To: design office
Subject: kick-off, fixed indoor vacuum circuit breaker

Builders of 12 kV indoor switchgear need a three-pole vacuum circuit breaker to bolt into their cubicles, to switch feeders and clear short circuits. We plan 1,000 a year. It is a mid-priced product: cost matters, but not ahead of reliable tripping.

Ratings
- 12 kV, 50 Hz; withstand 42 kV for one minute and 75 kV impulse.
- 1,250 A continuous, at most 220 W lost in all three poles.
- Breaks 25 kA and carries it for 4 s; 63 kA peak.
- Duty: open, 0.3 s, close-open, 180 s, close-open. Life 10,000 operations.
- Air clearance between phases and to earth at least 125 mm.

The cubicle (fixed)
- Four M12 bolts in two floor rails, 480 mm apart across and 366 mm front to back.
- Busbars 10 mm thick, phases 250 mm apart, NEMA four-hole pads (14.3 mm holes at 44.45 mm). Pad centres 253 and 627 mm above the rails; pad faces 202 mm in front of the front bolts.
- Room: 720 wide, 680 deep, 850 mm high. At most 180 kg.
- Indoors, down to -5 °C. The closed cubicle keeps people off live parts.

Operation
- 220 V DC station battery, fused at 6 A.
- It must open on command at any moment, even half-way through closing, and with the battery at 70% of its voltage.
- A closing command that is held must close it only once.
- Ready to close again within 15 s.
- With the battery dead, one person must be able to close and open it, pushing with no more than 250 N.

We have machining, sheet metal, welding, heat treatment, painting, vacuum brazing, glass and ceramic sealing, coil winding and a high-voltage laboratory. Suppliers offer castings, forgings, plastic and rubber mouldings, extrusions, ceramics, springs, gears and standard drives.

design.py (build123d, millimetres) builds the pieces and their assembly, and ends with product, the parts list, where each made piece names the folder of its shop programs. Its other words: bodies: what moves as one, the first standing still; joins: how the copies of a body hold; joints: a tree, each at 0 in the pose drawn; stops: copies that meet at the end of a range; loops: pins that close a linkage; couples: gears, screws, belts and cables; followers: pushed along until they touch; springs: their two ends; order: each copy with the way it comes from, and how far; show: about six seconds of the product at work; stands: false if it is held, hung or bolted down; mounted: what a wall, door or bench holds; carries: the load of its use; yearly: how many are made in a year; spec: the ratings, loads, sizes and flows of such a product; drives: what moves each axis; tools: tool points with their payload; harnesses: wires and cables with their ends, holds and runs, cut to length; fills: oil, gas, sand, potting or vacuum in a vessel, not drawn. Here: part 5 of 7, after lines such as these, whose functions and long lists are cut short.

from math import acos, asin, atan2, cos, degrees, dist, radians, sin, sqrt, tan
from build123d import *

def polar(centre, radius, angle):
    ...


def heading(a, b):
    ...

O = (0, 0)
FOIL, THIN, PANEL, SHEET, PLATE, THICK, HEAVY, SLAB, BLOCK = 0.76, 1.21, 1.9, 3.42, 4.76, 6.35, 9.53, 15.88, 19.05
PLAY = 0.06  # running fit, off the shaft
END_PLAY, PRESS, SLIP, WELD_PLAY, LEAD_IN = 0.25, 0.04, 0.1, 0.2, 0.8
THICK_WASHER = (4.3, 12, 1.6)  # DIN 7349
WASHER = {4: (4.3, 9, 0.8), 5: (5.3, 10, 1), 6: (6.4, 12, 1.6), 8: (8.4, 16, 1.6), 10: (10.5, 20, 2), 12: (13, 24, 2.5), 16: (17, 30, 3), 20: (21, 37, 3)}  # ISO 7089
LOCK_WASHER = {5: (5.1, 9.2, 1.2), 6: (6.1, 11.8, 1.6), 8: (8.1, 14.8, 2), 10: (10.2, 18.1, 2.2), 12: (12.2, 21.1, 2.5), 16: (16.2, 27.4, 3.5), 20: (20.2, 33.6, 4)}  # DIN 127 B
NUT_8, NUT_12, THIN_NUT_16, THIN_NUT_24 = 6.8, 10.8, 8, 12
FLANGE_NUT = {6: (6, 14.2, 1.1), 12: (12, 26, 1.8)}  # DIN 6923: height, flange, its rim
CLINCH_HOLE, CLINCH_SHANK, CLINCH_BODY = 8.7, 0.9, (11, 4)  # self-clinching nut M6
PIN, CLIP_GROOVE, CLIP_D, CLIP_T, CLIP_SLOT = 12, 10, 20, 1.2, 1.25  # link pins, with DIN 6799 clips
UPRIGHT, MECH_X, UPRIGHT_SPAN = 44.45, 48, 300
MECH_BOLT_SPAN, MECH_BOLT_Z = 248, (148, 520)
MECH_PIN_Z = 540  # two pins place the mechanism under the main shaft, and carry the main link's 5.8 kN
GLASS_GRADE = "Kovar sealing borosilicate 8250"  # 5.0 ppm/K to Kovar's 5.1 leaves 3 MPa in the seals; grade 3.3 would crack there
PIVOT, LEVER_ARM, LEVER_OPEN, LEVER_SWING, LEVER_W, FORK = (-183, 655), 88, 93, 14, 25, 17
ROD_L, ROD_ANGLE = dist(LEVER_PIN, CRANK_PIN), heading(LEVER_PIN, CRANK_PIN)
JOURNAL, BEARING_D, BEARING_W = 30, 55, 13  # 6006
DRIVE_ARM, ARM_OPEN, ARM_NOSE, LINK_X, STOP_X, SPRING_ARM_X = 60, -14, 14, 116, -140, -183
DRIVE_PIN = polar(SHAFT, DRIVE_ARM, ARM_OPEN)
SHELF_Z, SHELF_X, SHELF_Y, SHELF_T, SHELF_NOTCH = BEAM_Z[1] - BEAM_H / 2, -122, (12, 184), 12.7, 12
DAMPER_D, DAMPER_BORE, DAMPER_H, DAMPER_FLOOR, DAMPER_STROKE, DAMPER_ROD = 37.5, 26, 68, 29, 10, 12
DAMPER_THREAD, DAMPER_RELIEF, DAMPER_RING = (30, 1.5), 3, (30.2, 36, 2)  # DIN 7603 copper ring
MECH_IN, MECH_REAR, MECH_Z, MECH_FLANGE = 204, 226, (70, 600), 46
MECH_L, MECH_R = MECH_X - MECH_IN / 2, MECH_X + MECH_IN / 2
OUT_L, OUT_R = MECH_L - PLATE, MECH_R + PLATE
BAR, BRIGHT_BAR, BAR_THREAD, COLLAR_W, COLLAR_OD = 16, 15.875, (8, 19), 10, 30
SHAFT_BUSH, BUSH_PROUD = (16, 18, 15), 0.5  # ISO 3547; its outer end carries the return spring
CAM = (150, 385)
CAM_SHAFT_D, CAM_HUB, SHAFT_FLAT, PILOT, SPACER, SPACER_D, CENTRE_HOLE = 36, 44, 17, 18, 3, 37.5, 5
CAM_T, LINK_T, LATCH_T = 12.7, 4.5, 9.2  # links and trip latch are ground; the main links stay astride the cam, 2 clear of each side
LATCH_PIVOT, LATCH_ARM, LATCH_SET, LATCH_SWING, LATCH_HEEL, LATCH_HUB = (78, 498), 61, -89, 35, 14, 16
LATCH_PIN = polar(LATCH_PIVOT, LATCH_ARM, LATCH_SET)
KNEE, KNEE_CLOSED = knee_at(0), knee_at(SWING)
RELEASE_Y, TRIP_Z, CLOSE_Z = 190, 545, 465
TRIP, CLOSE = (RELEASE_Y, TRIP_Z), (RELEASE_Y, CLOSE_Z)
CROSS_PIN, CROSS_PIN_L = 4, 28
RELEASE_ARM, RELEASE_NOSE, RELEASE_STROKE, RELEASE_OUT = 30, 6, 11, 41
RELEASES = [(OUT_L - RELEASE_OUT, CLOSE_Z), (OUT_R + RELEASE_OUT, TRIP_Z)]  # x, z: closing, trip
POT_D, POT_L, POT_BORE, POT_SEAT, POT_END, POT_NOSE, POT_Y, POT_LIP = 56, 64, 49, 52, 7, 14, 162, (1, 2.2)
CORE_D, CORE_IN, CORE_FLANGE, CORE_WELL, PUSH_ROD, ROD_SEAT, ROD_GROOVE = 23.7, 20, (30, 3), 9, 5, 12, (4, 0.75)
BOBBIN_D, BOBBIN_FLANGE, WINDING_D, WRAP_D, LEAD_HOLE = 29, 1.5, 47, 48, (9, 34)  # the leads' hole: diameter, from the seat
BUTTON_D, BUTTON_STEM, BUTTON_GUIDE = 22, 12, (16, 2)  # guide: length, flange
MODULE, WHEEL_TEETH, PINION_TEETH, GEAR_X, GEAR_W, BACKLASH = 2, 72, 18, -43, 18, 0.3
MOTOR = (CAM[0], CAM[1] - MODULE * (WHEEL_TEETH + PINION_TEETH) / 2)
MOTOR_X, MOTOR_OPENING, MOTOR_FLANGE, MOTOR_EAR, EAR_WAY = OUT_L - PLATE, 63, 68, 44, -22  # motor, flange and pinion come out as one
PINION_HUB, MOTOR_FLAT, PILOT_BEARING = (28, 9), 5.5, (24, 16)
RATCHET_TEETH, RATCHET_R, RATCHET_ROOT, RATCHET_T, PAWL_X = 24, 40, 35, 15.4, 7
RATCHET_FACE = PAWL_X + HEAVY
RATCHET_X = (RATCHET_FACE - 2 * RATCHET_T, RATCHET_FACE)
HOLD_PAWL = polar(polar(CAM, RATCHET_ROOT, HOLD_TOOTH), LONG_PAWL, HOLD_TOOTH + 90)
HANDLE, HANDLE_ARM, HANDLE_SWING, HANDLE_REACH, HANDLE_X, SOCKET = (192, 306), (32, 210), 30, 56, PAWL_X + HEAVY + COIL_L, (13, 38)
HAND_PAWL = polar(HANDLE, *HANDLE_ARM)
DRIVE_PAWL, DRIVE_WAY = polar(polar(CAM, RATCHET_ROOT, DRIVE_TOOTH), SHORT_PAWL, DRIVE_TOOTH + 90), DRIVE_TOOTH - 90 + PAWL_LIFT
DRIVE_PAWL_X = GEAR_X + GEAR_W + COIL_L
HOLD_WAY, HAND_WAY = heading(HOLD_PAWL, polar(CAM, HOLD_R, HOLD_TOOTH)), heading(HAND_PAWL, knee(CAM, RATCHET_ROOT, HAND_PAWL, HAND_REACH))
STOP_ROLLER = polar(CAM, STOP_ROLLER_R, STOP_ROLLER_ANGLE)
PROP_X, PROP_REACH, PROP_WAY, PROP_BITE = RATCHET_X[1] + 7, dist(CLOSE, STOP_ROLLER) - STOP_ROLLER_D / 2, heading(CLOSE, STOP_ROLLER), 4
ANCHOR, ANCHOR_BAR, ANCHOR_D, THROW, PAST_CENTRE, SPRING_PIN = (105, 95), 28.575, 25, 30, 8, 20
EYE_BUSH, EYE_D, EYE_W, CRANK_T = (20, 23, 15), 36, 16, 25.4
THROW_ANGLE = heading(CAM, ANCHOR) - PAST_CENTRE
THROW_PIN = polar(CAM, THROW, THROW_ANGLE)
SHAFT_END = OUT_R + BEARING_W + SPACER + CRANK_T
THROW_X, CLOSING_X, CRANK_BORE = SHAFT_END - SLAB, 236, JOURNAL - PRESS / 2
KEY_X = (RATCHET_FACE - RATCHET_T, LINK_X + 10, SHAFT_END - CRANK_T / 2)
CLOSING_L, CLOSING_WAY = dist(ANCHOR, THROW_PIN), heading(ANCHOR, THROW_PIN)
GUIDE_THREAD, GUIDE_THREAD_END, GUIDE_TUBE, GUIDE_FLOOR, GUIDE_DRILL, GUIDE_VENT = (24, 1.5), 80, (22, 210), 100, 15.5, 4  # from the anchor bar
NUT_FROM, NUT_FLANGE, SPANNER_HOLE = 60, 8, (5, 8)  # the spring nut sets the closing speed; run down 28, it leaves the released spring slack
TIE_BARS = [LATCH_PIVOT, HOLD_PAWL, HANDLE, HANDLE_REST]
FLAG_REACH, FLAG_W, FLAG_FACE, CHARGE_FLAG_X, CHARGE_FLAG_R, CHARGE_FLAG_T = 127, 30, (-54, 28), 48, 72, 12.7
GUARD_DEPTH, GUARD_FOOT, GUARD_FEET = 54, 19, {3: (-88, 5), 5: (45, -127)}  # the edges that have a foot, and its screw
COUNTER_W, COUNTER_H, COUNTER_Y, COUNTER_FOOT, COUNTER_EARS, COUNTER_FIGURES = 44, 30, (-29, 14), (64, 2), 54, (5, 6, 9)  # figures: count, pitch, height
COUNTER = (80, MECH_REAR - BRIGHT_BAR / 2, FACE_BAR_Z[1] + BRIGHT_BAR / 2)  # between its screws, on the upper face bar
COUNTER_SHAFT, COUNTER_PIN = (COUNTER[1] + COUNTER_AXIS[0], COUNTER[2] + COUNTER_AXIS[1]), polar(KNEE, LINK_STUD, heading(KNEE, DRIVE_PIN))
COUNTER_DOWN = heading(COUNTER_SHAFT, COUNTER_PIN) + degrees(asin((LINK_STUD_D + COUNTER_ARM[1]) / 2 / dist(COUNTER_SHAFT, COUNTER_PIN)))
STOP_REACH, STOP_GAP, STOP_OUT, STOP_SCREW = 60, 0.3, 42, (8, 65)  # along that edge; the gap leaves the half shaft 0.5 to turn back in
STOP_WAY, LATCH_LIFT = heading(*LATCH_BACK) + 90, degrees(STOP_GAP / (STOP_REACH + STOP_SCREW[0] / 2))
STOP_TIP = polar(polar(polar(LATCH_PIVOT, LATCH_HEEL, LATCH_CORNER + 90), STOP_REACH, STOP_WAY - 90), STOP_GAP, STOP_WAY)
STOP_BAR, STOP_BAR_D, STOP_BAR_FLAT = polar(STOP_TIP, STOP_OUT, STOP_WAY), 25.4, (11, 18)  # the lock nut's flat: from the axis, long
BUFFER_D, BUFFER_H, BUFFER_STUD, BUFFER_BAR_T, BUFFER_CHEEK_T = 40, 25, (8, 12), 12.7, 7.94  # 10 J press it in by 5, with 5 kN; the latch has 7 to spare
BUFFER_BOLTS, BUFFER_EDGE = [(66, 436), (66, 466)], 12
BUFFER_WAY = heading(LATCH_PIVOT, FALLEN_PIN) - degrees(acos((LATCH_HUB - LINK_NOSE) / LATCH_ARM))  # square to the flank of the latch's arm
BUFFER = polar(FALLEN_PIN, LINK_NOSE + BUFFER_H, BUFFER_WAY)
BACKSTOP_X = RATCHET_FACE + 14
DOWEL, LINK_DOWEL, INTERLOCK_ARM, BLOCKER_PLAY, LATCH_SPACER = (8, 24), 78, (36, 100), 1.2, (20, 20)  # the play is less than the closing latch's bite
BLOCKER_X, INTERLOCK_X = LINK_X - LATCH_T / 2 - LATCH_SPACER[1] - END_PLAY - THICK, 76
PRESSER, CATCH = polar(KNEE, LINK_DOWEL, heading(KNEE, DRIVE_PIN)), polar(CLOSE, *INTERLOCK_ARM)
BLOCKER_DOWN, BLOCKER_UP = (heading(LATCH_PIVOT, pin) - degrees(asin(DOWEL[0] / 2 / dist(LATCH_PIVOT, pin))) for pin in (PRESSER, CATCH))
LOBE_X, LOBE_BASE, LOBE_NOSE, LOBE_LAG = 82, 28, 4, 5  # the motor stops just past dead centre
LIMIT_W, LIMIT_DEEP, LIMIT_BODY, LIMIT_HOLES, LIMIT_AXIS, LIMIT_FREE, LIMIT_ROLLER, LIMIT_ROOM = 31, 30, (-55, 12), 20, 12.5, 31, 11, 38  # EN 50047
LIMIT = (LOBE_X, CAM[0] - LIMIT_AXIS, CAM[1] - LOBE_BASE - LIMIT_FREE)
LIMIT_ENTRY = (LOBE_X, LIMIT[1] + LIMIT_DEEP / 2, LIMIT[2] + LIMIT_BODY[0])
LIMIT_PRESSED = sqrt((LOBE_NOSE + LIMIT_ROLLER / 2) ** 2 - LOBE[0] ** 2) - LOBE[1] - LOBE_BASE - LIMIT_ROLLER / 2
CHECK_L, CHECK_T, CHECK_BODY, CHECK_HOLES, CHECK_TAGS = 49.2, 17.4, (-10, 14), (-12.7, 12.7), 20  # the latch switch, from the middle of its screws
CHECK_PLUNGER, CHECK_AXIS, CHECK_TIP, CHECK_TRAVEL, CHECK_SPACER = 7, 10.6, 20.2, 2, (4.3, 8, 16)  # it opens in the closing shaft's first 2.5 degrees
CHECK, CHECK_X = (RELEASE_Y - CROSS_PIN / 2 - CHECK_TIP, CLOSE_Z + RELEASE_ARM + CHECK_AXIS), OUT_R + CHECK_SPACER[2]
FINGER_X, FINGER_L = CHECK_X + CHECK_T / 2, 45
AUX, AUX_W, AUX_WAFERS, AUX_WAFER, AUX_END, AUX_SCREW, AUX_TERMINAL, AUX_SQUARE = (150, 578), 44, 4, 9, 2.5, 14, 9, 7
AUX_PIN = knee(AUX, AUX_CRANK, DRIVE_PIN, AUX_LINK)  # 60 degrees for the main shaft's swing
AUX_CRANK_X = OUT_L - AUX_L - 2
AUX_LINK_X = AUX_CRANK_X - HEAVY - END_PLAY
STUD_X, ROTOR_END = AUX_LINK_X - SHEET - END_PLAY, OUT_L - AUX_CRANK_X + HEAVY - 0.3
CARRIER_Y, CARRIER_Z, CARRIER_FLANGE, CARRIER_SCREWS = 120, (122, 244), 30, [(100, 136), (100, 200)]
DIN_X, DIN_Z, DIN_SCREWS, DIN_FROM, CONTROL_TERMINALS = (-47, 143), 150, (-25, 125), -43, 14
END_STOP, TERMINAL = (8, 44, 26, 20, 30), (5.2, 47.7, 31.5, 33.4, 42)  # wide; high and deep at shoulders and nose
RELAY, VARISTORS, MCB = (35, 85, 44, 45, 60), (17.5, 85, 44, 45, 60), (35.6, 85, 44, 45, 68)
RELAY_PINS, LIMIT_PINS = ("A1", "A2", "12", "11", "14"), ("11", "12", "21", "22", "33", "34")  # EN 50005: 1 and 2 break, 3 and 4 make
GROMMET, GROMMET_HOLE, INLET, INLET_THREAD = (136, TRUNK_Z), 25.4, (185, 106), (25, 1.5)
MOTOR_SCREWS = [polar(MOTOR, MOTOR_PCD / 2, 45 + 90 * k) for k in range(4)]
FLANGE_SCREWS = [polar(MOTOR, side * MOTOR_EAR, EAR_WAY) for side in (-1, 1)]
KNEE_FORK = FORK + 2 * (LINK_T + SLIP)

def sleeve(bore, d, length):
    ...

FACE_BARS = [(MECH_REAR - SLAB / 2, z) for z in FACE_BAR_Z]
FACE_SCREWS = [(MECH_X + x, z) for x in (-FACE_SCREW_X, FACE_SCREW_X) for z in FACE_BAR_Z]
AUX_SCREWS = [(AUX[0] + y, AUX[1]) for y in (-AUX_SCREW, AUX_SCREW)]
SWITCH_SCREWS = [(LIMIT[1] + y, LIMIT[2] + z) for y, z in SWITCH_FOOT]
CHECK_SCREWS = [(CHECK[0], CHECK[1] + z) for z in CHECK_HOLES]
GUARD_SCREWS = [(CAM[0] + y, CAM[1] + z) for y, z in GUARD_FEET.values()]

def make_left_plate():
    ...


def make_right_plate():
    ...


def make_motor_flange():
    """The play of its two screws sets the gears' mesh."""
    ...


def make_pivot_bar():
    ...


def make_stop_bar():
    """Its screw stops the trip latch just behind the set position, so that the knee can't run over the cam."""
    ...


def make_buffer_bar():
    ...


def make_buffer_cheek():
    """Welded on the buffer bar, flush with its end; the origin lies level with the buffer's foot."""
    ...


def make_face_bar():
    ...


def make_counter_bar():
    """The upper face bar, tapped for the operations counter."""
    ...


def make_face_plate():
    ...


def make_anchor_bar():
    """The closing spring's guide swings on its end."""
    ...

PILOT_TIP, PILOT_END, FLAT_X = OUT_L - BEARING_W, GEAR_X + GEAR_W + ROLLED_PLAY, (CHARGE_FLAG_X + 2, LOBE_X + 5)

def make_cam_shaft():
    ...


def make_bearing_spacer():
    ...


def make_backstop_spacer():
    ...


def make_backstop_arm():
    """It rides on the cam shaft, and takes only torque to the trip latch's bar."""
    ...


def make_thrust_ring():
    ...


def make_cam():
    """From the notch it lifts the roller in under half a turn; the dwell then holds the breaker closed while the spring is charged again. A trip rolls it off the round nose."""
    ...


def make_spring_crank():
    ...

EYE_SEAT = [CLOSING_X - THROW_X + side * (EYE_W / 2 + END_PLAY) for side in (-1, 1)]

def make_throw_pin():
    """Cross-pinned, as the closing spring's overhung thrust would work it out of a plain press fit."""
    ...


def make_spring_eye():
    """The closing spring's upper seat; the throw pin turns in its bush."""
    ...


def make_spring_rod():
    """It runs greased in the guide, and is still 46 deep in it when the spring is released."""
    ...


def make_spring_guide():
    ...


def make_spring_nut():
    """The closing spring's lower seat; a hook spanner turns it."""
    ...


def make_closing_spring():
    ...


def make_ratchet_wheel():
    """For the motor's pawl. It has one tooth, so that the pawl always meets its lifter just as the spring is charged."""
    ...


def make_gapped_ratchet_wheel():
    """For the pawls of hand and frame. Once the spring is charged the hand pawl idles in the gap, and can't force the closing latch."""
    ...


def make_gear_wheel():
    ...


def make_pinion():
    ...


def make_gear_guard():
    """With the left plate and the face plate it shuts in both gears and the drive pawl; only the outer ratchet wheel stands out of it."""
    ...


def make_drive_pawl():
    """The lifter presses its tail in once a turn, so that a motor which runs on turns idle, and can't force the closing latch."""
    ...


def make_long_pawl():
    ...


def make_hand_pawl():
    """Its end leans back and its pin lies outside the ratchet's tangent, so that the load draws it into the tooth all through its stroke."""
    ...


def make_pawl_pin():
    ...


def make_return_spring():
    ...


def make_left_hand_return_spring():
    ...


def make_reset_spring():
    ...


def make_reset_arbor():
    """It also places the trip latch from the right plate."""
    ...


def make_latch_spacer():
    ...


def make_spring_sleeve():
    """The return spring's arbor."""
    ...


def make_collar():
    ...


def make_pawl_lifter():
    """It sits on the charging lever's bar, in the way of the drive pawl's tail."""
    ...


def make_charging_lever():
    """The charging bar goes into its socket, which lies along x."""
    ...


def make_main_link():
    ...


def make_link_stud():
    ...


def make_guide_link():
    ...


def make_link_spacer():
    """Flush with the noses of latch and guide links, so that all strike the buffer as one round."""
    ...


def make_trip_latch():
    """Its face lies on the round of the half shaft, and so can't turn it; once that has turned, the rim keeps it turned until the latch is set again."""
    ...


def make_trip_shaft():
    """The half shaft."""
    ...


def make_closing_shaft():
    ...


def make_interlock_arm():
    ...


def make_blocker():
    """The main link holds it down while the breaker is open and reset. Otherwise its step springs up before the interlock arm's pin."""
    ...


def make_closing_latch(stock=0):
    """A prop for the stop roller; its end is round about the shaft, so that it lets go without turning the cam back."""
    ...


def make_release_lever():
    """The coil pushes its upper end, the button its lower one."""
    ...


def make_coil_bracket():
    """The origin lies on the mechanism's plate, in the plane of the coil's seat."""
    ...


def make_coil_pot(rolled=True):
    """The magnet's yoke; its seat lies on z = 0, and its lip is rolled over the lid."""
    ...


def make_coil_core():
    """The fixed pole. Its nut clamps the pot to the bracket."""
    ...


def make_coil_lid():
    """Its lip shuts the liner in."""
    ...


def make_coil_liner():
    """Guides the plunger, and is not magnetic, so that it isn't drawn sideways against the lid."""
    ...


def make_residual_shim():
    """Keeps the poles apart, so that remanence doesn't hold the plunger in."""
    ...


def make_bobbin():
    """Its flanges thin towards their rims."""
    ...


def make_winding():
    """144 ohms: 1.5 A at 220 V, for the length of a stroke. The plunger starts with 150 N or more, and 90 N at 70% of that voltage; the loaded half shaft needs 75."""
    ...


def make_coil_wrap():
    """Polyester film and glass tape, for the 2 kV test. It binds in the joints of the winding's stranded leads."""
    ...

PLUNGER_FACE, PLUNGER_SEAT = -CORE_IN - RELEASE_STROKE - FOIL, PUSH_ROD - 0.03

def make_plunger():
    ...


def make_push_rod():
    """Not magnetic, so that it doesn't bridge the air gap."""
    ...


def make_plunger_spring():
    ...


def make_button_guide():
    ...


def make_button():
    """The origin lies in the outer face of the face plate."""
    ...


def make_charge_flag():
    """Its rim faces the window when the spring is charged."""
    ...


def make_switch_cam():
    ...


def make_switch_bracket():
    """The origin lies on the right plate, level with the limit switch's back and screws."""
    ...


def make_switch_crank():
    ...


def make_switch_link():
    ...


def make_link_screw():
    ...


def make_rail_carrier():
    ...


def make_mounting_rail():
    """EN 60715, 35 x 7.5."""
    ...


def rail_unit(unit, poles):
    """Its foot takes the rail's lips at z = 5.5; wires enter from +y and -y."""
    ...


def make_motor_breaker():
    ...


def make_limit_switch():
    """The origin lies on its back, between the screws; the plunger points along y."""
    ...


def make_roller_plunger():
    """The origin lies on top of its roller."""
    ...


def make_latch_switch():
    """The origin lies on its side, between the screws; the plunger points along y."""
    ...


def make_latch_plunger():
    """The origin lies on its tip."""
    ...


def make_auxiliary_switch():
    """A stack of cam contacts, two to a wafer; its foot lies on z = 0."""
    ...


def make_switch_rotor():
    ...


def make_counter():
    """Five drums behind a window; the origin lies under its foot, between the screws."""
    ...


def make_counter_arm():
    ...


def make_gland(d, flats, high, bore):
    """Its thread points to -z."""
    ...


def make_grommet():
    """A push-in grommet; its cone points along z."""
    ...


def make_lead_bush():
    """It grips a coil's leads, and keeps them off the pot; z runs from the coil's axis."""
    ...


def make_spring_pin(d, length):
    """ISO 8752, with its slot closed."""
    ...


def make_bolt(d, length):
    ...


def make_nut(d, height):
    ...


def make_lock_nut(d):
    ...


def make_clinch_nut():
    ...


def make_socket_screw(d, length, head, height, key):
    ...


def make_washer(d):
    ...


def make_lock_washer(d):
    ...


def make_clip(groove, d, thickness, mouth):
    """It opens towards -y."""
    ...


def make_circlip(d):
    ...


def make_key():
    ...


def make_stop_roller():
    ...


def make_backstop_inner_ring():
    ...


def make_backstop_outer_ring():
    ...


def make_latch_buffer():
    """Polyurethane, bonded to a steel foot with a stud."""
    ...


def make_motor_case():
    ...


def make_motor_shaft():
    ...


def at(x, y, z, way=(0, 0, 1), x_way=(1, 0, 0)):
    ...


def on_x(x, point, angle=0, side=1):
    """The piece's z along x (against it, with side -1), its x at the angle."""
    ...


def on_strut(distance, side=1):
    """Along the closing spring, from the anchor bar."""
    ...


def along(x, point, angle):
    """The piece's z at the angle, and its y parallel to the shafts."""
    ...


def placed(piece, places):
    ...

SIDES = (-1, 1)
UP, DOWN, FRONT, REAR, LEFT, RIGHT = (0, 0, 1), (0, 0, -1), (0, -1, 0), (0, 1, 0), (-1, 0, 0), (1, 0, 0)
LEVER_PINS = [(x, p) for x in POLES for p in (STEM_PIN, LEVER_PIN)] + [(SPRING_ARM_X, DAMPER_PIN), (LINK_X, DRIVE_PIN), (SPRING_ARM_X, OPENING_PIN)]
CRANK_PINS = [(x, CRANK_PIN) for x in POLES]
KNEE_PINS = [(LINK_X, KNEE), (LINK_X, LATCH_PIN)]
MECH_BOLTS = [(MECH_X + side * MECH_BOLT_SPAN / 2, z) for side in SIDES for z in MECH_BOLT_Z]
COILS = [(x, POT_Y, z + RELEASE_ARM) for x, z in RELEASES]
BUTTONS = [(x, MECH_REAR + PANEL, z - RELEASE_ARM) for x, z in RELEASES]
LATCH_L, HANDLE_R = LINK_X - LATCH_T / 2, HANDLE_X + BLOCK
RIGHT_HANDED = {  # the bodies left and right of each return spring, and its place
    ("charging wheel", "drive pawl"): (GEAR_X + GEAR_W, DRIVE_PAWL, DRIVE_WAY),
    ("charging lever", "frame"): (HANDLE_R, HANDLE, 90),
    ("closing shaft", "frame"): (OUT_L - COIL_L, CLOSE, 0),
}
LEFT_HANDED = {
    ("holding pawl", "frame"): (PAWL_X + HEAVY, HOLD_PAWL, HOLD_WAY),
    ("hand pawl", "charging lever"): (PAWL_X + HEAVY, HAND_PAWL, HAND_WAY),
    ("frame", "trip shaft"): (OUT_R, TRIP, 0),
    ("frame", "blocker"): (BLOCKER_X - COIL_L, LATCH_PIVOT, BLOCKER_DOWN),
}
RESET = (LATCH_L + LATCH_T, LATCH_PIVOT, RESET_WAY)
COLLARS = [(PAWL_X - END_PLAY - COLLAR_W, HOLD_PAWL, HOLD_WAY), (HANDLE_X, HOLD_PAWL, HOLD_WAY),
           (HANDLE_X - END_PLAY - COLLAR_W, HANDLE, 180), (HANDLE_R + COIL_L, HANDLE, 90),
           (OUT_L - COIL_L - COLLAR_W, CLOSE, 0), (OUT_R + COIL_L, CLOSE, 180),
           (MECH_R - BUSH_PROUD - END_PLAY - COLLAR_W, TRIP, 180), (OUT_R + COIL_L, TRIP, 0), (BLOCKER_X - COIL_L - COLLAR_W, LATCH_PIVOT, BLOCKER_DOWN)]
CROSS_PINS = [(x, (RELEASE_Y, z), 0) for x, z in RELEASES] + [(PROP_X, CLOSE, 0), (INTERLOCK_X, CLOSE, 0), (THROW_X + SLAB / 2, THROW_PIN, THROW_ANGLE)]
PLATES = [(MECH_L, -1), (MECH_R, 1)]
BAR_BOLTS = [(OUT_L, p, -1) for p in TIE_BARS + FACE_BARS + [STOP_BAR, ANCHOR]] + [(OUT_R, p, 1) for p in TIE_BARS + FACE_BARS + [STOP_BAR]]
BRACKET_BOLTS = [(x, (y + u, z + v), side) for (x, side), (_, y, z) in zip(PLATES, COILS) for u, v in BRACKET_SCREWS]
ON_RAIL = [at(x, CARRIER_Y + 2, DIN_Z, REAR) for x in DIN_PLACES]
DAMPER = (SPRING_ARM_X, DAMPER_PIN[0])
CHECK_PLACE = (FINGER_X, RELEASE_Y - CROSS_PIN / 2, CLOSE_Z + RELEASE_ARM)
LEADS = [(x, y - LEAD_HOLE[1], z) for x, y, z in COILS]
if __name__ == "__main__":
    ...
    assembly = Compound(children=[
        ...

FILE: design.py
        at(*DAMPER, SHELF_Z + DAMPER_H, DOWN) * sleeve(*DAMPER_RING),  # Damper ring-1
        at(*DAMPER, SHELF_Z - SHELF_T, DOWN) * make_lock_washer(10),  # Damper lock washer-1
        at(*DAMPER, SHELF_Z - SHELF_T - LOCK_WASHER[10][2], DOWN) * make_bolt(10, 25),  # Damper bolt-1

        at(MECH_L, 0, 0) * make_left_plate(),  # Left plate-1
        at(MECH_R, 0, 0) * make_right_plate(),  # Right plate-1
        *placed(make_spring_pin(*DOWEL), [at(MECH_X + s * MECH_BOLT_SPAN / 2, UPRIGHT - DOWEL[1] / 2, MECH_PIN_Z, REAR) for s in SIDES]),  # Mechanism pin
        *placed(make_bolt(12, 25), [at(x, UPRIGHT - PLATE, z, FRONT) for x, z in MECH_BOLTS]),  # Mechanism bolt
        *placed(make_lock_washer(12), [at(x, UPRIGHT + PLATE, z, REAR) for x, z in MECH_BOLTS]),  # Mechanism lock washer

        *placed(make_nut(12, NUT_12), [at(x, UPRIGHT + PLATE + LOCK_WASHER[12][2], z, REAR) for x, z in MECH_BOLTS]),  # Mechanism nut
        *placed(make_pivot_bar(), [on_x(MECH_X, p) for p in TIE_BARS]),  # Pivot bar
        on_x(MECH_X, FACE_BARS[0]) * make_face_bar(),  # Face bar-1
        on_x(MECH_X, FACE_BARS[1]) * make_counter_bar(),  # Counter bar-1
        on_x(MECH_L, ANCHOR) * make_anchor_bar(),  # Anchor bar-1
        *placed(make_washer(8), [on_x(x, p, 0, s) for x, p, s in BAR_BOLTS]),  # Bar washer
        *placed(make_lock_washer(8), [on_x(x + s * WASHER[8][2], p, 0, s) for x, p, s in BAR_BOLTS]),  # Bar lock washer
        *placed(make_bolt(8, 20), [on_x(x + s * (WASHER[8][2] + LOCK_WASHER[8][2]), p, 0, s) for x, p, s in BAR_BOLTS]),  # Bar bolt
        at(0, MECH_REAR, 0) * make_face_plate(),  # Face plate-1
        *placed(make_lock_washer(6), [at(x, MECH_REAR + PANEL, z, REAR) for x, z in FACE_SCREWS]),  # Face lock washer
        *placed(make_bolt(6, 12), [at(x, MECH_REAR + PANEL + LOCK_WASHER[6][2], z, REAR) for x, z in FACE_SCREWS]),  # Face screw
        on_x(MOTOR_X, MOTOR) * make_motor_case(),  # Motor case-1
        on_x(MOTOR_X, MOTOR) * make_motor_shaft(),  # Motor shaft-1
        on_x(MOTOR_X, MOTOR) * make_motor_flange(),  # Motor flange-1
        *placed(make_lock_washer(5), [on_x(OUT_L, p) for p in MOTOR_SCREWS]),  # Motor lock washer
        *placed(make_socket_screw(5, 12, 8.5, 5, 4), [on_x(OUT_L + LOCK_WASHER[5][2], p) for p in MOTOR_SCREWS]),  # Motor screw
        *placed(make_clinch_nut(), [on_x(MECH_L, p) for p in FLANGE_SCREWS]),  # Flange nut
        *placed(make_lock_washer(6), [on_x(MOTOR_X, p, 0, -1) for p in FLANGE_SCREWS]),  # Flange lock washer
        *placed(make_socket_screw(6, 16, 10, 6, 5), [on_x(MOTOR_X - LOCK_WASHER[6][2], p, 0, -1) for p in FLANGE_SCREWS]),  # Flange screw
        on_x(GEAR_X + GEAR_W, MOTOR, 0, -1) * make_pinion(),  # Pinion-1
        at(GEAR_X - PINION_HUB[1] / 2, MOTOR[0] + MOTOR_FLAT + 8, MOTOR[1], REAR) * make_socket_screw(5, 8, 0, 0, 2.5),  # Pinion screw-1
        on_x(GEAR_X, CAM) * make_gear_wheel(),  # Gear wheel-1
        on_x(MECH_L + GUARD_DEPTH, CAM) * make_gear_guard(),  # Gear guard-1
        *placed(make_washer(5), [on_x(MECH_L + PANEL, p) for p in GUARD_SCREWS]),  # Guard washer
        *placed(make_socket_screw(5, 16, 8.5, 5, 4), [on_x(MECH_L + PANEL + WASHER[5][2], p) for p in GUARD_SCREWS]),  # Guard screw
        *placed(make_lock_nut(5), [on_x(OUT_L, p, 0, -1) for p in GUARD_SCREWS]),  # Guard nut
        *placed(sleeve(PILOT + 0.04, *PILOT_BEARING), [on_x(GEAR_X + GEAR_W, CAM, 0, -1), on_x(PILOT_TIP, CAM)]),  # Pilot bearing
        on_x(0, CAM) * make_cam_shaft(),  # Cam shaft-1
        *placed(make_key(), [on_x(x, CAM) for x in KEY_X]),  # Key
        on_x(RATCHET_X[0], CAM) * make_ratchet_wheel(),  # Ratchet wheel-1
        on_x(RATCHET_X[0] + RATCHET_T, CAM) * make_gapped_ratchet_wheel(),  # Gapped ratchet wheel-1
        on_x(PILOT_END, CAM) * make_thrust_ring(),  # Thrust ring-1
        *placed(make_bearing_spacer(), [on_x(x, CAM) for x in (OUT_R - SPACER, OUT_R + BEARING_W)]),  # Bearing spacer
        on_x(RATCHET_X[1], STOP_ROLLER) * make_stop_roller(),  # Stop roller-1
        on_x(RATCHET_FACE, CAM) * make_backstop_spacer(),  # Backstop spacer-1
        on_x(BACKSTOP_X, CAM) * make_backstop_inner_ring(),  # Backstop inner ring-1
        on_x(BACKSTOP_X, CAM) * make_backstop_outer_ring(),  # Backstop outer ring-1
        on_x(BACKSTOP_X, CAM, heading(CAM, LATCH_PIVOT)) * make_backstop_arm(),  # Backstop arm-1
        on_x(LINK_X, CAM) * make_cam(),  # Cam-1
        on_x(CHARGE_FLAG_X, CAM) * make_charge_flag(),  # Charge flag-1
        on_x(LOBE_X, CAM) * make_switch_cam(),  # Switch cam-1
        *placed(make_socket_screw(5, 10, 0, 0, 2.5), [at(x, CAM[0] - SHAFT_FLAT - 10, CAM[1], FRONT) for x in (CHARGE_FLAG_X + CHARGE_FLAG_T / 2, LOBE_X)]),  # Flag screw
        on_x(THROW_X, CAM) * make_spring_crank(),  # Spring crank-1
        on_x(THROW_X, THROW_PIN, THROW_ANGLE) * make_throw_pin(),  # Throw pin-1
        on_x(SHAFT_END, CAM, 180) * make_circlip(JOURNAL),  # Crank circlip-1
        on_strut(CLOSING_L, -1) * make_spring_eye(),  # Spring eye-1
        on_strut(CLOSING_L, -1) * make_spring_rod(),  # Spring rod-1
        on_strut(0) * make_spring_guide(),  # Spring guide-1
        on_strut(NUT_FROM) * make_spring_nut(),  # Spring nut-1
        on_strut(NUT_FROM, -1) * make_nut(GUIDE_THREAD[0], THIN_NUT_24),  # Spring lock nut-1
        *placed(sleeve(*EYE_BUSH), [on_x(CLOSING_X - EYE_BUSH[2] / 2, p) for p in (THROW_PIN, ANCHOR)]),  # Eye bush
        *placed(make_circlip(SPRING_PIN), [on_x(THROW_X + EYE_SEAT[1], p) for p in (THROW_PIN, ANCHOR)]),  # Eye circlip
        on_strut(NUT_FROM + NUT_FLANGE) * make_closing_spring(),  # Closing spring-1
        on_x(DRIVE_PAWL_X, DRIVE_PAWL, DRIVE_WAY) * make_drive_pawl(),  # Drive pawl-1
        on_x(DRIVE_PAWL_X, HANDLE, 180) * make_pawl_lifter(),  # Pawl lifter-1
        at(DRIVE_PAWL_X + COLLAR_W / 2, HANDLE[0] + (BAR - PLAY) / 2 + 10, HANDLE[1], REAR) * make_socket_screw(5, 10, 0, 0, 2.5),  # Lifter screw-1
        on_x(PAWL_X, HOLD_PAWL, HOLD_WAY) * make_long_pawl(),  # Long pawl-1
        on_x(PAWL_X, HAND_PAWL, HAND_WAY) * make_hand_pawl(),  # Hand pawl-1
        *placed(make_pawl_pin(), [on_x(GEAR_X + GEAR_W, DRIVE_PAWL), on_x(HANDLE_X, HAND_PAWL, 0, -1)]),  # Pawl pin
        on_x(HANDLE_X, HANDLE, HANDLE_SWING / 2) * make_charging_lever(),  # Charging lever-1
        *placed(make_return_spring(), [on_x(*p) for p in RIGHT_HANDED.values()]),  # Return spring
        *placed(make_left_hand_return_spring(), [on_x(*p) for p in LEFT_HANDED.values()]),  # Left-hand return spring
        *placed(make_spring_sleeve(), [on_x(*p) for p in (RIGHT_HANDED | LEFT_HANDED).values() if p[1] not in (CLOSE, TRIP)]),  # Spring sleeve
        *placed(sleeve(*SHAFT_BUSH), [on_x(x - s * BUSH_PROUD, p, 0, s) for x, s in PLATES for p in (CLOSE, TRIP)]),  # Shaft bush
        *placed(make_collar(), [on_x(*p) for p in COLLARS]),  # Collar
        *placed(make_socket_screw(5, 6, 0, 0, 2.5), [at(x + COLLAR_W / 2, *polar(p, -(BAR - PLAY) / 2 - 6, a), (0, *polar(O, -1, a))) for x, p, a in COLLARS]),  # Collar screw
        *placed(make_main_link(), [on_x(LINK_X + s * (FORK + LINK_T) / 2, KNEE, heading(KNEE, DRIVE_PIN)) for s in SIDES]),  # Main link
        on_x(LINK_X, COUNTER_PIN) * make_link_stud(),  # Link stud-1
        *placed(make_guide_link(), [on_x(LINK_X + s * (KNEE_FORK + LINK_T) / 2, KNEE, heading(KNEE, LATCH_PIN)) for s in SIDES]),  # Guide link
        *placed(make_link_spacer(), [on_x(LINK_X + s * LATCH_T / 2, LATCH_PIN, 0, s) for s in SIDES]),  # Link spacer
        on_x(LINK_X, LATCH_PIVOT) * make_trip_latch(),  # Trip latch-1
        on_x(*RESET) * make_reset_spring(),  # Reset spring-1
        on_x(RESET[0] + SLIP, LATCH_PIVOT) * make_reset_arbor(),  # Reset arbor-1
        on_x(LATCH_L, LATCH_PIVOT, 0, -1) * make_latch_spacer(),  # Latch spacer-1
        on_x(MECH_X, STOP_BAR, STOP_WAY) * make_stop_bar(),  # Stop bar-1
        along(LINK_X, polar(STOP_TIP, STOP_SCREW[1], STOP_WAY), STOP_WAY) * make_bolt(*STOP_SCREW),  # Latch stop screw-1
        along(LINK_X, polar(STOP_BAR, STOP_BAR_FLAT[0], STOP_WAY), STOP_WAY) * make_nut(8, NUT_8),  # Latch stop nut-1
        at(0, *BUFFER, (0, *polar(O, 1, BUFFER_WAY))) * make_buffer_bar(),  # Buffer bar-1
        *placed(make_buffer_cheek(), [on_x(x, BUFFER) for x in (MECH_L, MECH_R - BUFFER_CHEEK_T)]),  # Buffer cheek
        along(LINK_X, BUFFER, BUFFER_WAY + 180) * make_latch_buffer(),  # Latch buffer-1
        *placed(make_lock_washer(10), [on_x(x + s * PLATE, p, 0, s) for x, s in PLATES for p in BUFFER_BOLTS]),  # Buffer lock washer
        *placed(make_bolt(10, 16), [on_x(x + s * (PLATE + LOCK_WASHER[10][2]), p, 0, s) for x, s in PLATES for p in BUFFER_BOLTS]),  # Buffer bolt
        on_x(0, TRIP) * make_trip_shaft(),  # Trip shaft-1
        on_x(0, CLOSE) * make_closing_shaft(),  # Closing shaft-1
        on_x(PROP_X, CLOSE) * make_closing_latch(),  # Closing latch-1
        on_x(INTERLOCK_X, CLOSE) * make_interlock_arm(),  # Interlock arm-1
        on_x(BLOCKER_X, LATCH_PIVOT, BLOCKER_DOWN) * make_blocker(),  # Blocker-1
        *placed(make_spring_pin(*DOWEL), [on_x(LINK_X - FORK / 2, PRESSER, 0, -1), on_x(INTERLOCK_X - HEAVY / 2, CATCH)]),  # Interlock pin
        *placed(make_release_lever(), [on_x(x, (RELEASE_Y, z)) for x, z in RELEASES]),  # Release lever
        *placed(make_spring_pin(CROSS_PIN, CROSS_PIN_L), [along(x, polar(p, -CROSS_PIN_L / 2, a), a) for x, p, a in CROSS_PINS]),  # Cross pin
        *placed(make_coil_bracket(), [at(x - s * RELEASE_OUT, y, z, (0, 0, s), (s, 0, 0)) for s, (x, y, z) in zip(SIDES, COILS)]),  # Coil bracket
        *placed(make_bolt(6, 16), [on_x(x + s * (PLATE + SHEET), p, 0, s) for x, p, s in BRACKET_BOLTS]),  # Bracket screw
        *placed(make_lock_nut(6), [on_x(x, p, 0, -s) for x, p, s in BRACKET_BOLTS]),  # Bracket nut
        *placed(make_coil_pot(), [at(*p, REAR) for p in COILS]),  # Coil pot
        *placed(make_coil_core(), [at(*p, REAR) for p in COILS]),  # Coil core
        *placed(make_nut(16, THIN_NUT_16), [at(x, y + SHEET, z, REAR) for x, y, z in COILS]),  # Coil nut
        *placed(make_coil_lid(), [at(x, y - POT_L, z, REAR) for x, y, z in COILS]),  # Coil lid
        *placed(make_coil_liner(), [at(x, y - POT_END, z, FRONT) for x, y, z in COILS]),  # Coil liner
        *placed(make_bobbin(), [at(x, y - POT_L + POT_END, z, REAR) for x, y, z in COILS]),  # Bobbin
        *placed(make_winding(), [at(x, y - POT_L + POT_END + BOBBIN_FLANGE, z, REAR) for x, y, z in COILS]),  # Winding
        *placed(make_coil_wrap(), [at(x, y - POT_L + POT_END + BOBBIN_FLANGE, z, REAR) for x, y, z in COILS]),  # Coil wrap
        *placed(make_lead_bush(), [at(*p, DOWN) for p in LEADS]),  # Lead bush
        *placed(make_push_rod(), [at(*p, REAR) for p in COILS]),  # Push rod
        *placed(make_plunger(), [at(*p, REAR) for p in COILS]),  # Plunger
        *placed(make_residual_shim(), [at(x, y + PLUNGER_FACE, z, REAR) for x, y, z in COILS]),  # Residual shim
        *placed(make_plunger_spring(), [at(x, y - CORE_IN - RELEASE_STROKE, z, REAR) for x, y, z in COILS]),  # Plunger spring
        *placed(make_clip(4, 9, 0.7, 3.3), [at(x, y + POT_NOSE, z, REAR, LEFT) for x, y, z in COILS]),  # Plunger clip
        *placed(make_button_guide(), [at(*p, REAR) for p in BUTTONS]),  # Button guide
        *placed(make_nut(16, THIN_NUT_16), [at(x, y - PANEL, z, FRONT) for x, y, z in BUTTONS]),  # Button nut
        at(*BUTTONS[0], REAR) * make_button(),  # Closing button-1
        at(*BUTTONS[1], REAR) * make_button(),  # Trip button-1
        *placed(make_clip(CLIP_GROOVE, CLIP_D, CLIP_T, 8.3), [at(x, y - BUTTON_GUIDE[0], z, FRONT) for x, y, z in BUTTONS]),  # Button clip

        at(MECH_R, *LIMIT[1:]) * make_switch_bracket(),  # Switch bracket-1
        *placed(make_washer(6), [on_x(MECH_R - SHEET, p, 0, -1) for p in SWITCH_SCREWS]),  # Switch bracket washer
        *placed(make_bolt(6, 20), [on_x(MECH_R - SHEET - WASHER[6][2], p, 0, -1) for p in SWITCH_SCREWS]),  # Switch bracket screw
        *placed(make_lock_nut(6), [on_x(OUT_R, p) for p in SWITCH_SCREWS]),  # Switch bracket nut
        at(*LIMIT, REAR, LEFT) * make_limit_switch(),  # Limit switch-1
        at(LOBE_X, CAM[0], CAM[1] - LOBE_BASE - LIMIT_PRESSED) * make_roller_plunger(),  # Roller plunger-1
        *placed(make_socket_screw(4, 40, 7, 4, 3), [at(LOBE_X + s * LIMIT_HOLES / 2, LIMIT[1] + LIMIT_DEEP, LIMIT[2], REAR) for s in SIDES]),  # Limit switch screw
        *placed(make_lock_nut(4), [at(LOBE_X + s * LIMIT_HOLES / 2, LIMIT[1] - SHEET, LIMIT[2], FRONT) for s in SIDES]),  # Switch nut
        at(*LIMIT_ENTRY, DOWN) * make_gland(20, 25, 27, 9.5),  # Switch gland-1
        at(FINGER_X, RELEASE_Y, CLOSE_Z - BAR / 2) * make_spring_pin(CROSS_PIN, FINGER_L),  # Switch pin-1
        on_x(CHECK_X, CHECK, -90) * make_latch_switch(),  # Latch switch-1
        at(*CHECK_PLACE, REAR) * make_latch_plunger(),  # Latch plunger-1
        *placed(sleeve(*CHECK_SPACER), [on_x(OUT_R, p) for p in CHECK_SCREWS]),  # Switch spacer
        *placed(make_socket_screw(4, 45, 7, 4, 3), [on_x(CHECK_X + CHECK_T, p) for p in CHECK_SCREWS]),  # Spacer screw
        *placed(make_lock_nut(4), [on_x(MECH_R, p, 0, -1) for p in CHECK_SCREWS]),  # Spacer nut
        on_x(OUT_L, AUX, 0, -1) * make_auxiliary_switch(),  # Auxiliary switch-1
        on_x(OUT_L, AUX, heading(AUX, AUX_PIN), -1) * make_switch_rotor(),  # Switch rotor-1
        *placed(make_lock_washer(5), [on_x(MECH_L, p) for p in AUX_SCREWS]),  # Auxiliary lock washer
        *placed(make_socket_screw(5, 16, 8.5, 5, 4), [on_x(MECH_L + LOCK_WASHER[5][2], p) for p in AUX_SCREWS]),  # Auxiliary screw
        on_x(AUX_CRANK_X, AUX, heading(AUX, AUX_PIN), -1) * make_switch_crank(),  # Switch crank-1
        on_x(AUX_CRANK_X - HEAVY, AUX, 0, -1) * sleeve(*THICK_WASHER),  # Rotor washer-1
        on_x(AUX_CRANK_X - HEAVY - THICK_WASHER[2], AUX, 0, -1) * make_socket_screw(4, 8, 7, 4, 3),  # Rotor screw-1
        on_x(AUX_LINK_X, AUX_PIN, heading(AUX_PIN, DRIVE_PIN), -1) * make_switch_link(),  # Switch link-1
        *placed(make_link_screw(), [on_x(AUX_CRANK_X - HEAVY, AUX_PIN, 0, -1), on_x(STUD_X, DRIVE_PIN)]),  # Link screw
        at(*COUNTER) * make_counter(),  # Counter-1
        on_x(LINK_X, COUNTER_SHAFT, COUNTER_DOWN) * make_counter_arm(),  # Counter arm-1
        *placed(make_socket_screw(4, 8, 7, 4, 3), [at(COUNTER[0] + s * COUNTER_EARS / 2, COUNTER[1], COUNTER[2] + COUNTER_FOOT[1]) for s in SIDES]),  # Counter screw
        at(MECH_X, CARRIER_Y, 0) * make_rail_carrier(),  # Rail carrier-1
        *placed(make_bolt(6, 16), [on_x(x - s * SHEET, p, 0, -s) for x, s in PLATES for p in CARRIER_SCREWS]),  # Carrier screw
        *placed(make_lock_nut(6), [on_x(x + s * PLATE, p, 0, s) for x, s in PLATES for p in CARRIER_SCREWS]),  # Carrier nut
        at(0, CARRIER_Y, DIN_Z, REAR) * make_mounting_rail(),  # Mounting rail-1
        *placed(make_bolt(5, 12), [at(x, CARRIER_Y + 1, DIN_Z, REAR) for x in DIN_SCREWS]),  # Rail screw
        *placed(make_lock_nut(5), [at(x, CARRIER_Y - SHEET, DIN_Z, FRONT) for x in DIN_SCREWS]),  # Rail nut
        *placed(rail_unit(END_STOP, 0), [ON_RAIL[0], ON_RAIL[-1]]),  # End clamp
        ON_RAIL[1] * rail_unit(RELAY, len(RELAY_PINS)),  # Anti-pumping relay-1
        ON_RAIL[2] * rail_unit(VARISTORS, 4),  # Varistor module-1
        ON_RAIL[3] * make_motor_breaker(),  # Motor breaker-1
        *placed(rail_unit(TERMINAL, 1), ON_RAIL[4:-2]),  # Control terminal
        ON_RAIL[-2] * rail_unit(TERMINAL, 1),  # Earth terminal-1
        on_x(OUT_R, INLET) * make_gland(INLET_THREAD[0], 30, 30, 14),  # Inlet gland-1
        *placed(make_grommet(), [on_x(x + s * PLATE / 2, GROMMET, 0, s) for x, s in PLATES]),  # Grommet
    ])


# ---- The product
ORANGE, RED, BLACK, BLACKENED = "#dd7442 paint", "#a8321f paint", "black paint", "blackened steel"
PLATED = "#c6b784 zinc steel"  # yellow passivated
GREY = "light grey plastic"
LIMIT_UNIT = "limit switch EN 50047 with roller plunger, snap action, 2 NC 1 NO, carries 6 A, breaks 0.27 A at 250 V DC"
CHECK_UNIT = "basic switch for DC with blow-out magnet and spring plunger, 5 N, 250 V DC 3 A"
AUX_UNIT = "rotary auxiliary switch, 60 degrees, 4 NC 4 NO, contact 33-34 makes early at 15 degrees, 220 V DC 5 A"  # it feeds the trip coil; the main contacts touch at 42
COUNTER_UNIT = "mechanical stroke counter, 5 figures, no reset, arm of 30 degrees with its return spring"
BACKSTOP_UNIT = "one-way sprag clutch bearing CSK30, 30 x 62 x 16, 138 N m"
LINED = "mild steel strip with sintered bronze and PTFE lining"


def some(piece, *numbers):
    return [f"{piece}-{n}" for n in numbers]


def first(count, *pieces):
    return [f"{piece}-{n + 1}" for piece in pieces for n in range(count)]


def share(k, each, *pieces):
    """The copies of pole or unit k, which has so many of each piece."""
    return [f"{piece}-{k * each + n + 1}" for piece in pieces for n in range(each)]


def made(material, finish, *names, **more):
    return {name: {"folder": name.lower().replace(" ", "_").replace("-", "_"), "material": material, "finish": finish, **more} for name in names}


def bought(standard, *names, finish=PLATED, **more):
    return {name: {"bought": standard, "finish": finish, **more} for name in names}


def thread(male, d, pitch, start, end, centre=O):
    return {"male": male, "d": d, "pitch": pitch, "from": [*centre, start], "to": [*centre, end]}


def put(copies, way=None, travel=60, **more):
    copies = [copies] if isinstance(copies, str) else copies
    return {"put": copies, **({"from": way, "travel": travel} if way else {}), **more}


def group(name, *steps_):
    return {"group": name, "steps": list(steps_)}


def hinge(name, on, x, point, side=1, **more):
    return {"name": name, "type": "hinge", "on": on, "moves": name, "at": [x, *point], "axis": [side, 0, 0], **more}


def slide(name, on, point, way, travel, **more):
    return {"name": name, "type": "slide", "on": on, "moves": name, "at": point, "axis": way, "range": [0, travel], **more}


PINS = first(len(LEVER_PINS), "Lever pin") + first(len(CRANK_PINS), "Crank pin") + first(len(KNEE_PINS), "Knee pin")


def clips(pin):
    return share(PINS.index(pin), 2, "Pin clip")


def pinned(pin):
    return [pin, *clips(pin)]


def pin_in(pin, way=RIGHT, travel=50):
    return [put(pin, way, travel), put(clips(pin), UP, 18)]


STEEL, ROD_WAY = "mild steel S235", (0, *polar(O, 1, ROD_ANGLE))
ROD_BACK = tuple(-v for v in ROD_WAY)
STRUT_WAY, STRUT_BACK = ((0, *polar(O, side, CLOSING_WAY)) for side in (1, -1))
UPRIGHTS = ["Lower left upright", "Lower right upright", "Upper left upright", "Upper right upright"]

pieces = {
    **made(STEEL, ORANGE, "Base channel", "Front angle", "Cross channel", "Rear angle", "Left side", "Right side", "Top rail", "Beam", *UPRIGHTS, "Gusset", "Shelf", "Shelf strut"),
    **made("steel DC01", ORANGE, "Cover"),
    **made("PC", "clear", "Window pane"),

    **made("porcelain", "white porcelain", "Post insulator"),
    **made("cement", "grey plastic", "Foot cement", "Head cement"),
    **made("pressboard", "#d9d2c0 plastic", "Foot pad", "Head pad"),
    **made("free-cutting steel 11SMnPb30", PLATED, "Foot insert", "Head insert", "Brace insert", "Rod insert"),
    **made("aluminium A356", RED, "Lower bracket", "Upper bracket"),  # the contact faces are tinned and bare of paint
    **made("cast epoxy", "#eeebe2 plastic", "Brace rod", "Drive rod"),
    **made("copper ETP", "silver", "Stem clamp"),
    **made("laminated busbar copper", "copper", "Flexible link"),
    **made(STEEL, PLATED, "Nut plate", "Guide plate", "Lever cheek", "Lever hub", "Lever web", "Crank cheek", "Drive arm", "Stop arm", "Spring arm", "Anchor strap"),
    **made("structural steel S355", PLATED, "Main shaft"),
    **made("steel C45", PLATED, "Guide rod", "Pivot pin", "Spring seat"),
    **made("alloy steel 42CrMo4", PLATED, "Rod tail", "Charging bar"),
    **made("case-hardening steel 16MnCr5", BLACKENED, "Lever pin", "Crank pin", "Knee pin"),
    **made("bronze CuSn12", "bronze", "Slide block"),
    **made("borosilicate glass 3.3", "clear", "Glass envelope", grade=GLASS_GRADE),
    **made("nickel alloy Kovar", "#62605c steel", "Centre ring"),
    **made("nickel alloy Kovar", RED, "Seal ring", "End cap", "Fixed cap"),
    **made("copper OFHC", "copper", "Fixed stem", "Moving stem", "Terminal disc"),
    **made("copper OFHC", "copper", "Vapour shield", "Pumping tube", set=True),
    **made("stainless steel 304L", "stainless steel", "End shield", "Stem shield", "Bush flange"),
    **made("stainless steel 316L", "stainless steel", "Bellows"),
    **made("copper-chromium contact", "copper", "Contact", "Fixed contact"),
    **made("PA6-GF30", "black plastic", "Guide bush"),
    **made("PA6-GF30 V0", "black plastic", "Bobbin"),
    **made("copper winding", "copper", "Winding"),
    **made("insulation winding", "#e3d9a8 plastic", "Coil wrap"),
    **made(STEEL, PLATED, "Main bearing housing", folder="bearing_housing"),
    **made(STEEL, PLATED, "Floating housing", "Locating ring"),
    **made(STEEL, BLACKENED, "Cam bearing housing", "Backstop arm", "Motor flange", "Face bar", "Counter bar", "Release lever", "Coil bracket", "Interlock arm", "Blocker", "Switch cam", "Switch bracket"),
    **made(STEEL, PLATED, "Switch crank", "Switch link"),
    **made("free-cutting steel 11SMnPb30", PLATED, "Flag stud"),
    **made("steel DC01", PLATED, "Position flag"),
    **made("aluminium 6061-T6", "yellow paint", "Charge flag"),
    **made("spring steel", BLACKENED, "Contact spring", "Opening spring", "Closing spring", "Damper spring", "Plunger spring", "Return spring", "Left-hand return spring", "Reset spring"),
    **made("steel C45", PLATED, "Damper cylinder", "Damper cap"),
    **made("steel C45", "steel", "Damper piston"),
    **made(STEEL, BLACK, "Left plate", "Right plate", "Rail carrier", "Buffer bar", "Buffer cheek"),
    **made("steel DC01", BLACK, "Face plate", "Gear guard"),
    **made("steel C45", BLACKENED, "Anchor bar", "Stop bar", "Pawl lifter", "Gear wheel", "Pinion", "Pawl pin", "Charging lever", "Main link", "Guide link"),
    **made("steel C45", BLACKENED, "Spring eye", "Spring rod", "Spring guide", "Spring nut"),
    **made("alloy steel 42CrMo4", BLACKENED, "Pivot bar", "Cam shaft", "Spring crank", "Throw pin", "Trip shaft", "Closing shaft", "Trip latch", "Closing latch", "Drive pawl", "Long pawl", "Hand pawl"),
    **made("case-hardening steel 16MnCr5", BLACKENED, "Cam", "Ratchet wheel", "Gapped ratchet wheel", "Roller"),
    **made("free-cutting steel 11SMnPb30", BLACKENED, "Collar", "Link stud", "Link spacer", "Latch spacer", "Bearing spacer", "Backstop spacer", "Spring sleeve", "Reset arbor", "Coil core", "Coil lid", "Plunger"),
    **made(STEEL, BLACKENED, "Coil pot", set=True),
    **made("stainless steel 304", "stainless steel", "Push rod", "Coil liner", "Residual shim", "Valve disc"),
    **made("brass C360", "brass", "Button guide", "Thrust ring", "Link screw"),
    **made("acetal (POM)", "green plastic", "Closing button", folder="button"),
    **made("acetal (POM)", "red plastic", "Trip button", folder="button"),
    **bought("ISO4017 M5x20", "Guide screw", "Pivot screw"),
    **bought("ISO4017 M5x12", "Rail screw"),
    **bought("ISO4017 M6x12", "Cover screw", "Face screw"),
    **bought("ISO4017 M6x16", "Bracket screw", "Carrier screw"),
    **bought("ISO4017 M6x20", "Switch bracket screw", "Earth stud"),
    **bought("ISO4017 M8x20", "Bar bolt", finish=BLACKENED),
    **bought("ISO4017 M8x25", "Link bolt"),
    **bought("ISO4017 M8x45", "Clamp bolt"),
    **bought("ISO4017 M8x65", "Latch stop screw", finish=BLACKENED),
    **bought("ISO4017 M10x16", "Buffer bolt"),
    **bought("ISO4017 M10x25", "Housing bolt", "Damper bolt"),
    **bought("ISO4017 M12x25", "Mechanism bolt"),
    **bought("ISO4017 M12x30", "Strap bolt"),
    **bought("ISO4017 M12x35", "Earth bolt"),
    **bought("ISO4017 M12x55", "Lower terminal bolt"),
    **bought("ISO4017 M12x65", "Upper terminal bolt"),
    **bought("ISO4017 M12x100", "Stop bolt"),
    **bought("ISO4017 M16x40", "Head bolt"),
    **bought("ISO4017 M16x50", "Stem bolt"),
    **bought("ISO4017 M20x35", "Foot bolt"),
    **bought("ISO4762 M4x8", "Bush screw", "Rotor screw", "Counter screw", finish="stainless steel"),
    **bought("ISO4762 M4x10", "Holder screw", "Pane screw", finish="stainless steel"),
    **bought("ISO4762 M4x40", "Limit switch screw", finish=BLACKENED),
    **bought("ISO4762 M4x45", "Spacer screw", finish=BLACKENED),
    **bought("ISO4762 M5x12", "Motor screw", finish=BLACKENED),
    **bought("ISO4762 M5x16", "Guard screw", "Auxiliary screw", finish=BLACKENED),
    **bought("ISO4762 M6x16", "Flange screw", finish=BLACKENED),
    **bought("ISO4762 M8x35", "Pad screw"),
    **bought("ISO4762 M10x30", "Brace screw"),
    **bought("ISO4026 M5x6", "Collar screw", finish=BLACKENED),
    **bought("ISO4026 M5x8", "Pinion screw", finish=BLACKENED),
    **bought("ISO4026 M5x10", "Flag screw", "Lifter screw", finish=BLACKENED),
    **bought("ISO10511 M4", "Holder nut", "Pane nut", "Switch nut", "Spacer nut"),
    **bought("ISO7040 M5", "Guard nut", "Rail nut"),
    **bought("ISO7040 M6", "Bracket nut", "Switch bracket nut", "Carrier nut", "Tag nut"),
    **bought("self-clinching nut M6, shank 8.7, zinc plated", "Cover nut", "Flange nut", material="steel", grams=2.4, threads=[thread(False, 6, 1, -CLINCH_SHANK, CLINCH_BODY[1])]),
    **bought("serrated flange nut M6, class 8, zinc plated, DIN 6923", "Stud nut", material="steel", grams=3.8, threads=[thread(False, 6, 1, 0, FLANGE_NUT[6][0])]),
    **bought("ISO4032 M8", "Latch stop nut", finish=BLACKENED),
    **bought("ISO4032 M12", "Earth nut", "Stop nut", "Strap nut", "Tension nut", "Mechanism nut"),
    **bought("hexagon lock nut with flange M12, DIN 6923", "Rod nut", material="steel", grams=20, threads=[thread(False, 12, 1.75, 0, FLANGE_NUT[12][0])]),
    **bought("ISO4035 M16x1.5", "Coil nut", "Button nut"),
    **bought("ISO4035 M24x1.5", "Spring lock nut", finish=BLACKENED),
    **bought("thick washer M4, DIN 7349, 4.3 x 12 x 1.6", "Rotor washer", material="steel", grams=1.2),
    **bought("laminated shim washer 13 x 24, stainless, leaves of 0.05 that peel off", "Stem shim", finish="stainless steel", material="stainless steel 304", grams=2.5),
    **bought("round spacer M4 x 16, bore 4.3, outside 8, steel", "Switch spacer", finish=BLACKENED, material="steel", grams=4.5),
    **bought("ISO7089 M4", "Pane washer"),
    **bought("ISO7089 M5", "Guard washer"),
    **bought("ISO7089 M6", "Switch bracket washer"),
    **bought("ISO7089 M8", "Bar washer", finish=BLACKENED),
    **bought("conical spring washer M8, DIN 6796, 8.4 x 18 x 2", "Link washer", "Clamp washer", material="spring steel", grams=3.1),
    **bought("conical spring washer M16, DIN 6796, 17 x 39 x 4", "Stem washer", material="spring steel", grams=30),
    **bought("ISO7089 M10", "Housing washer"),
    **bought("ISO7089 M12", "Terminal washer", "Strap washer"),
    **bought("ISO7089 M16", "Head washer"),
    **bought("ISO7089 M20", "Foot washer"),
    **bought("spring lock washer M5, DIN 127 B, 5.1 x 9.2 x 1.2", "Guide washer", "Motor lock washer", "Auxiliary lock washer", material="spring steel", grams=0.4),
    **bought("spring lock washer M6, DIN 127 B, 6.1 x 11.8 x 1.6", "Cover lock washer", "Face lock washer", "Flange lock washer", material="spring steel", grams=0.9),
    **bought("spring lock washer M8, DIN 127 B, 8.1 x 14.8 x 2", "Bar lock washer", finish=BLACKENED, material="spring steel", grams=1.8),
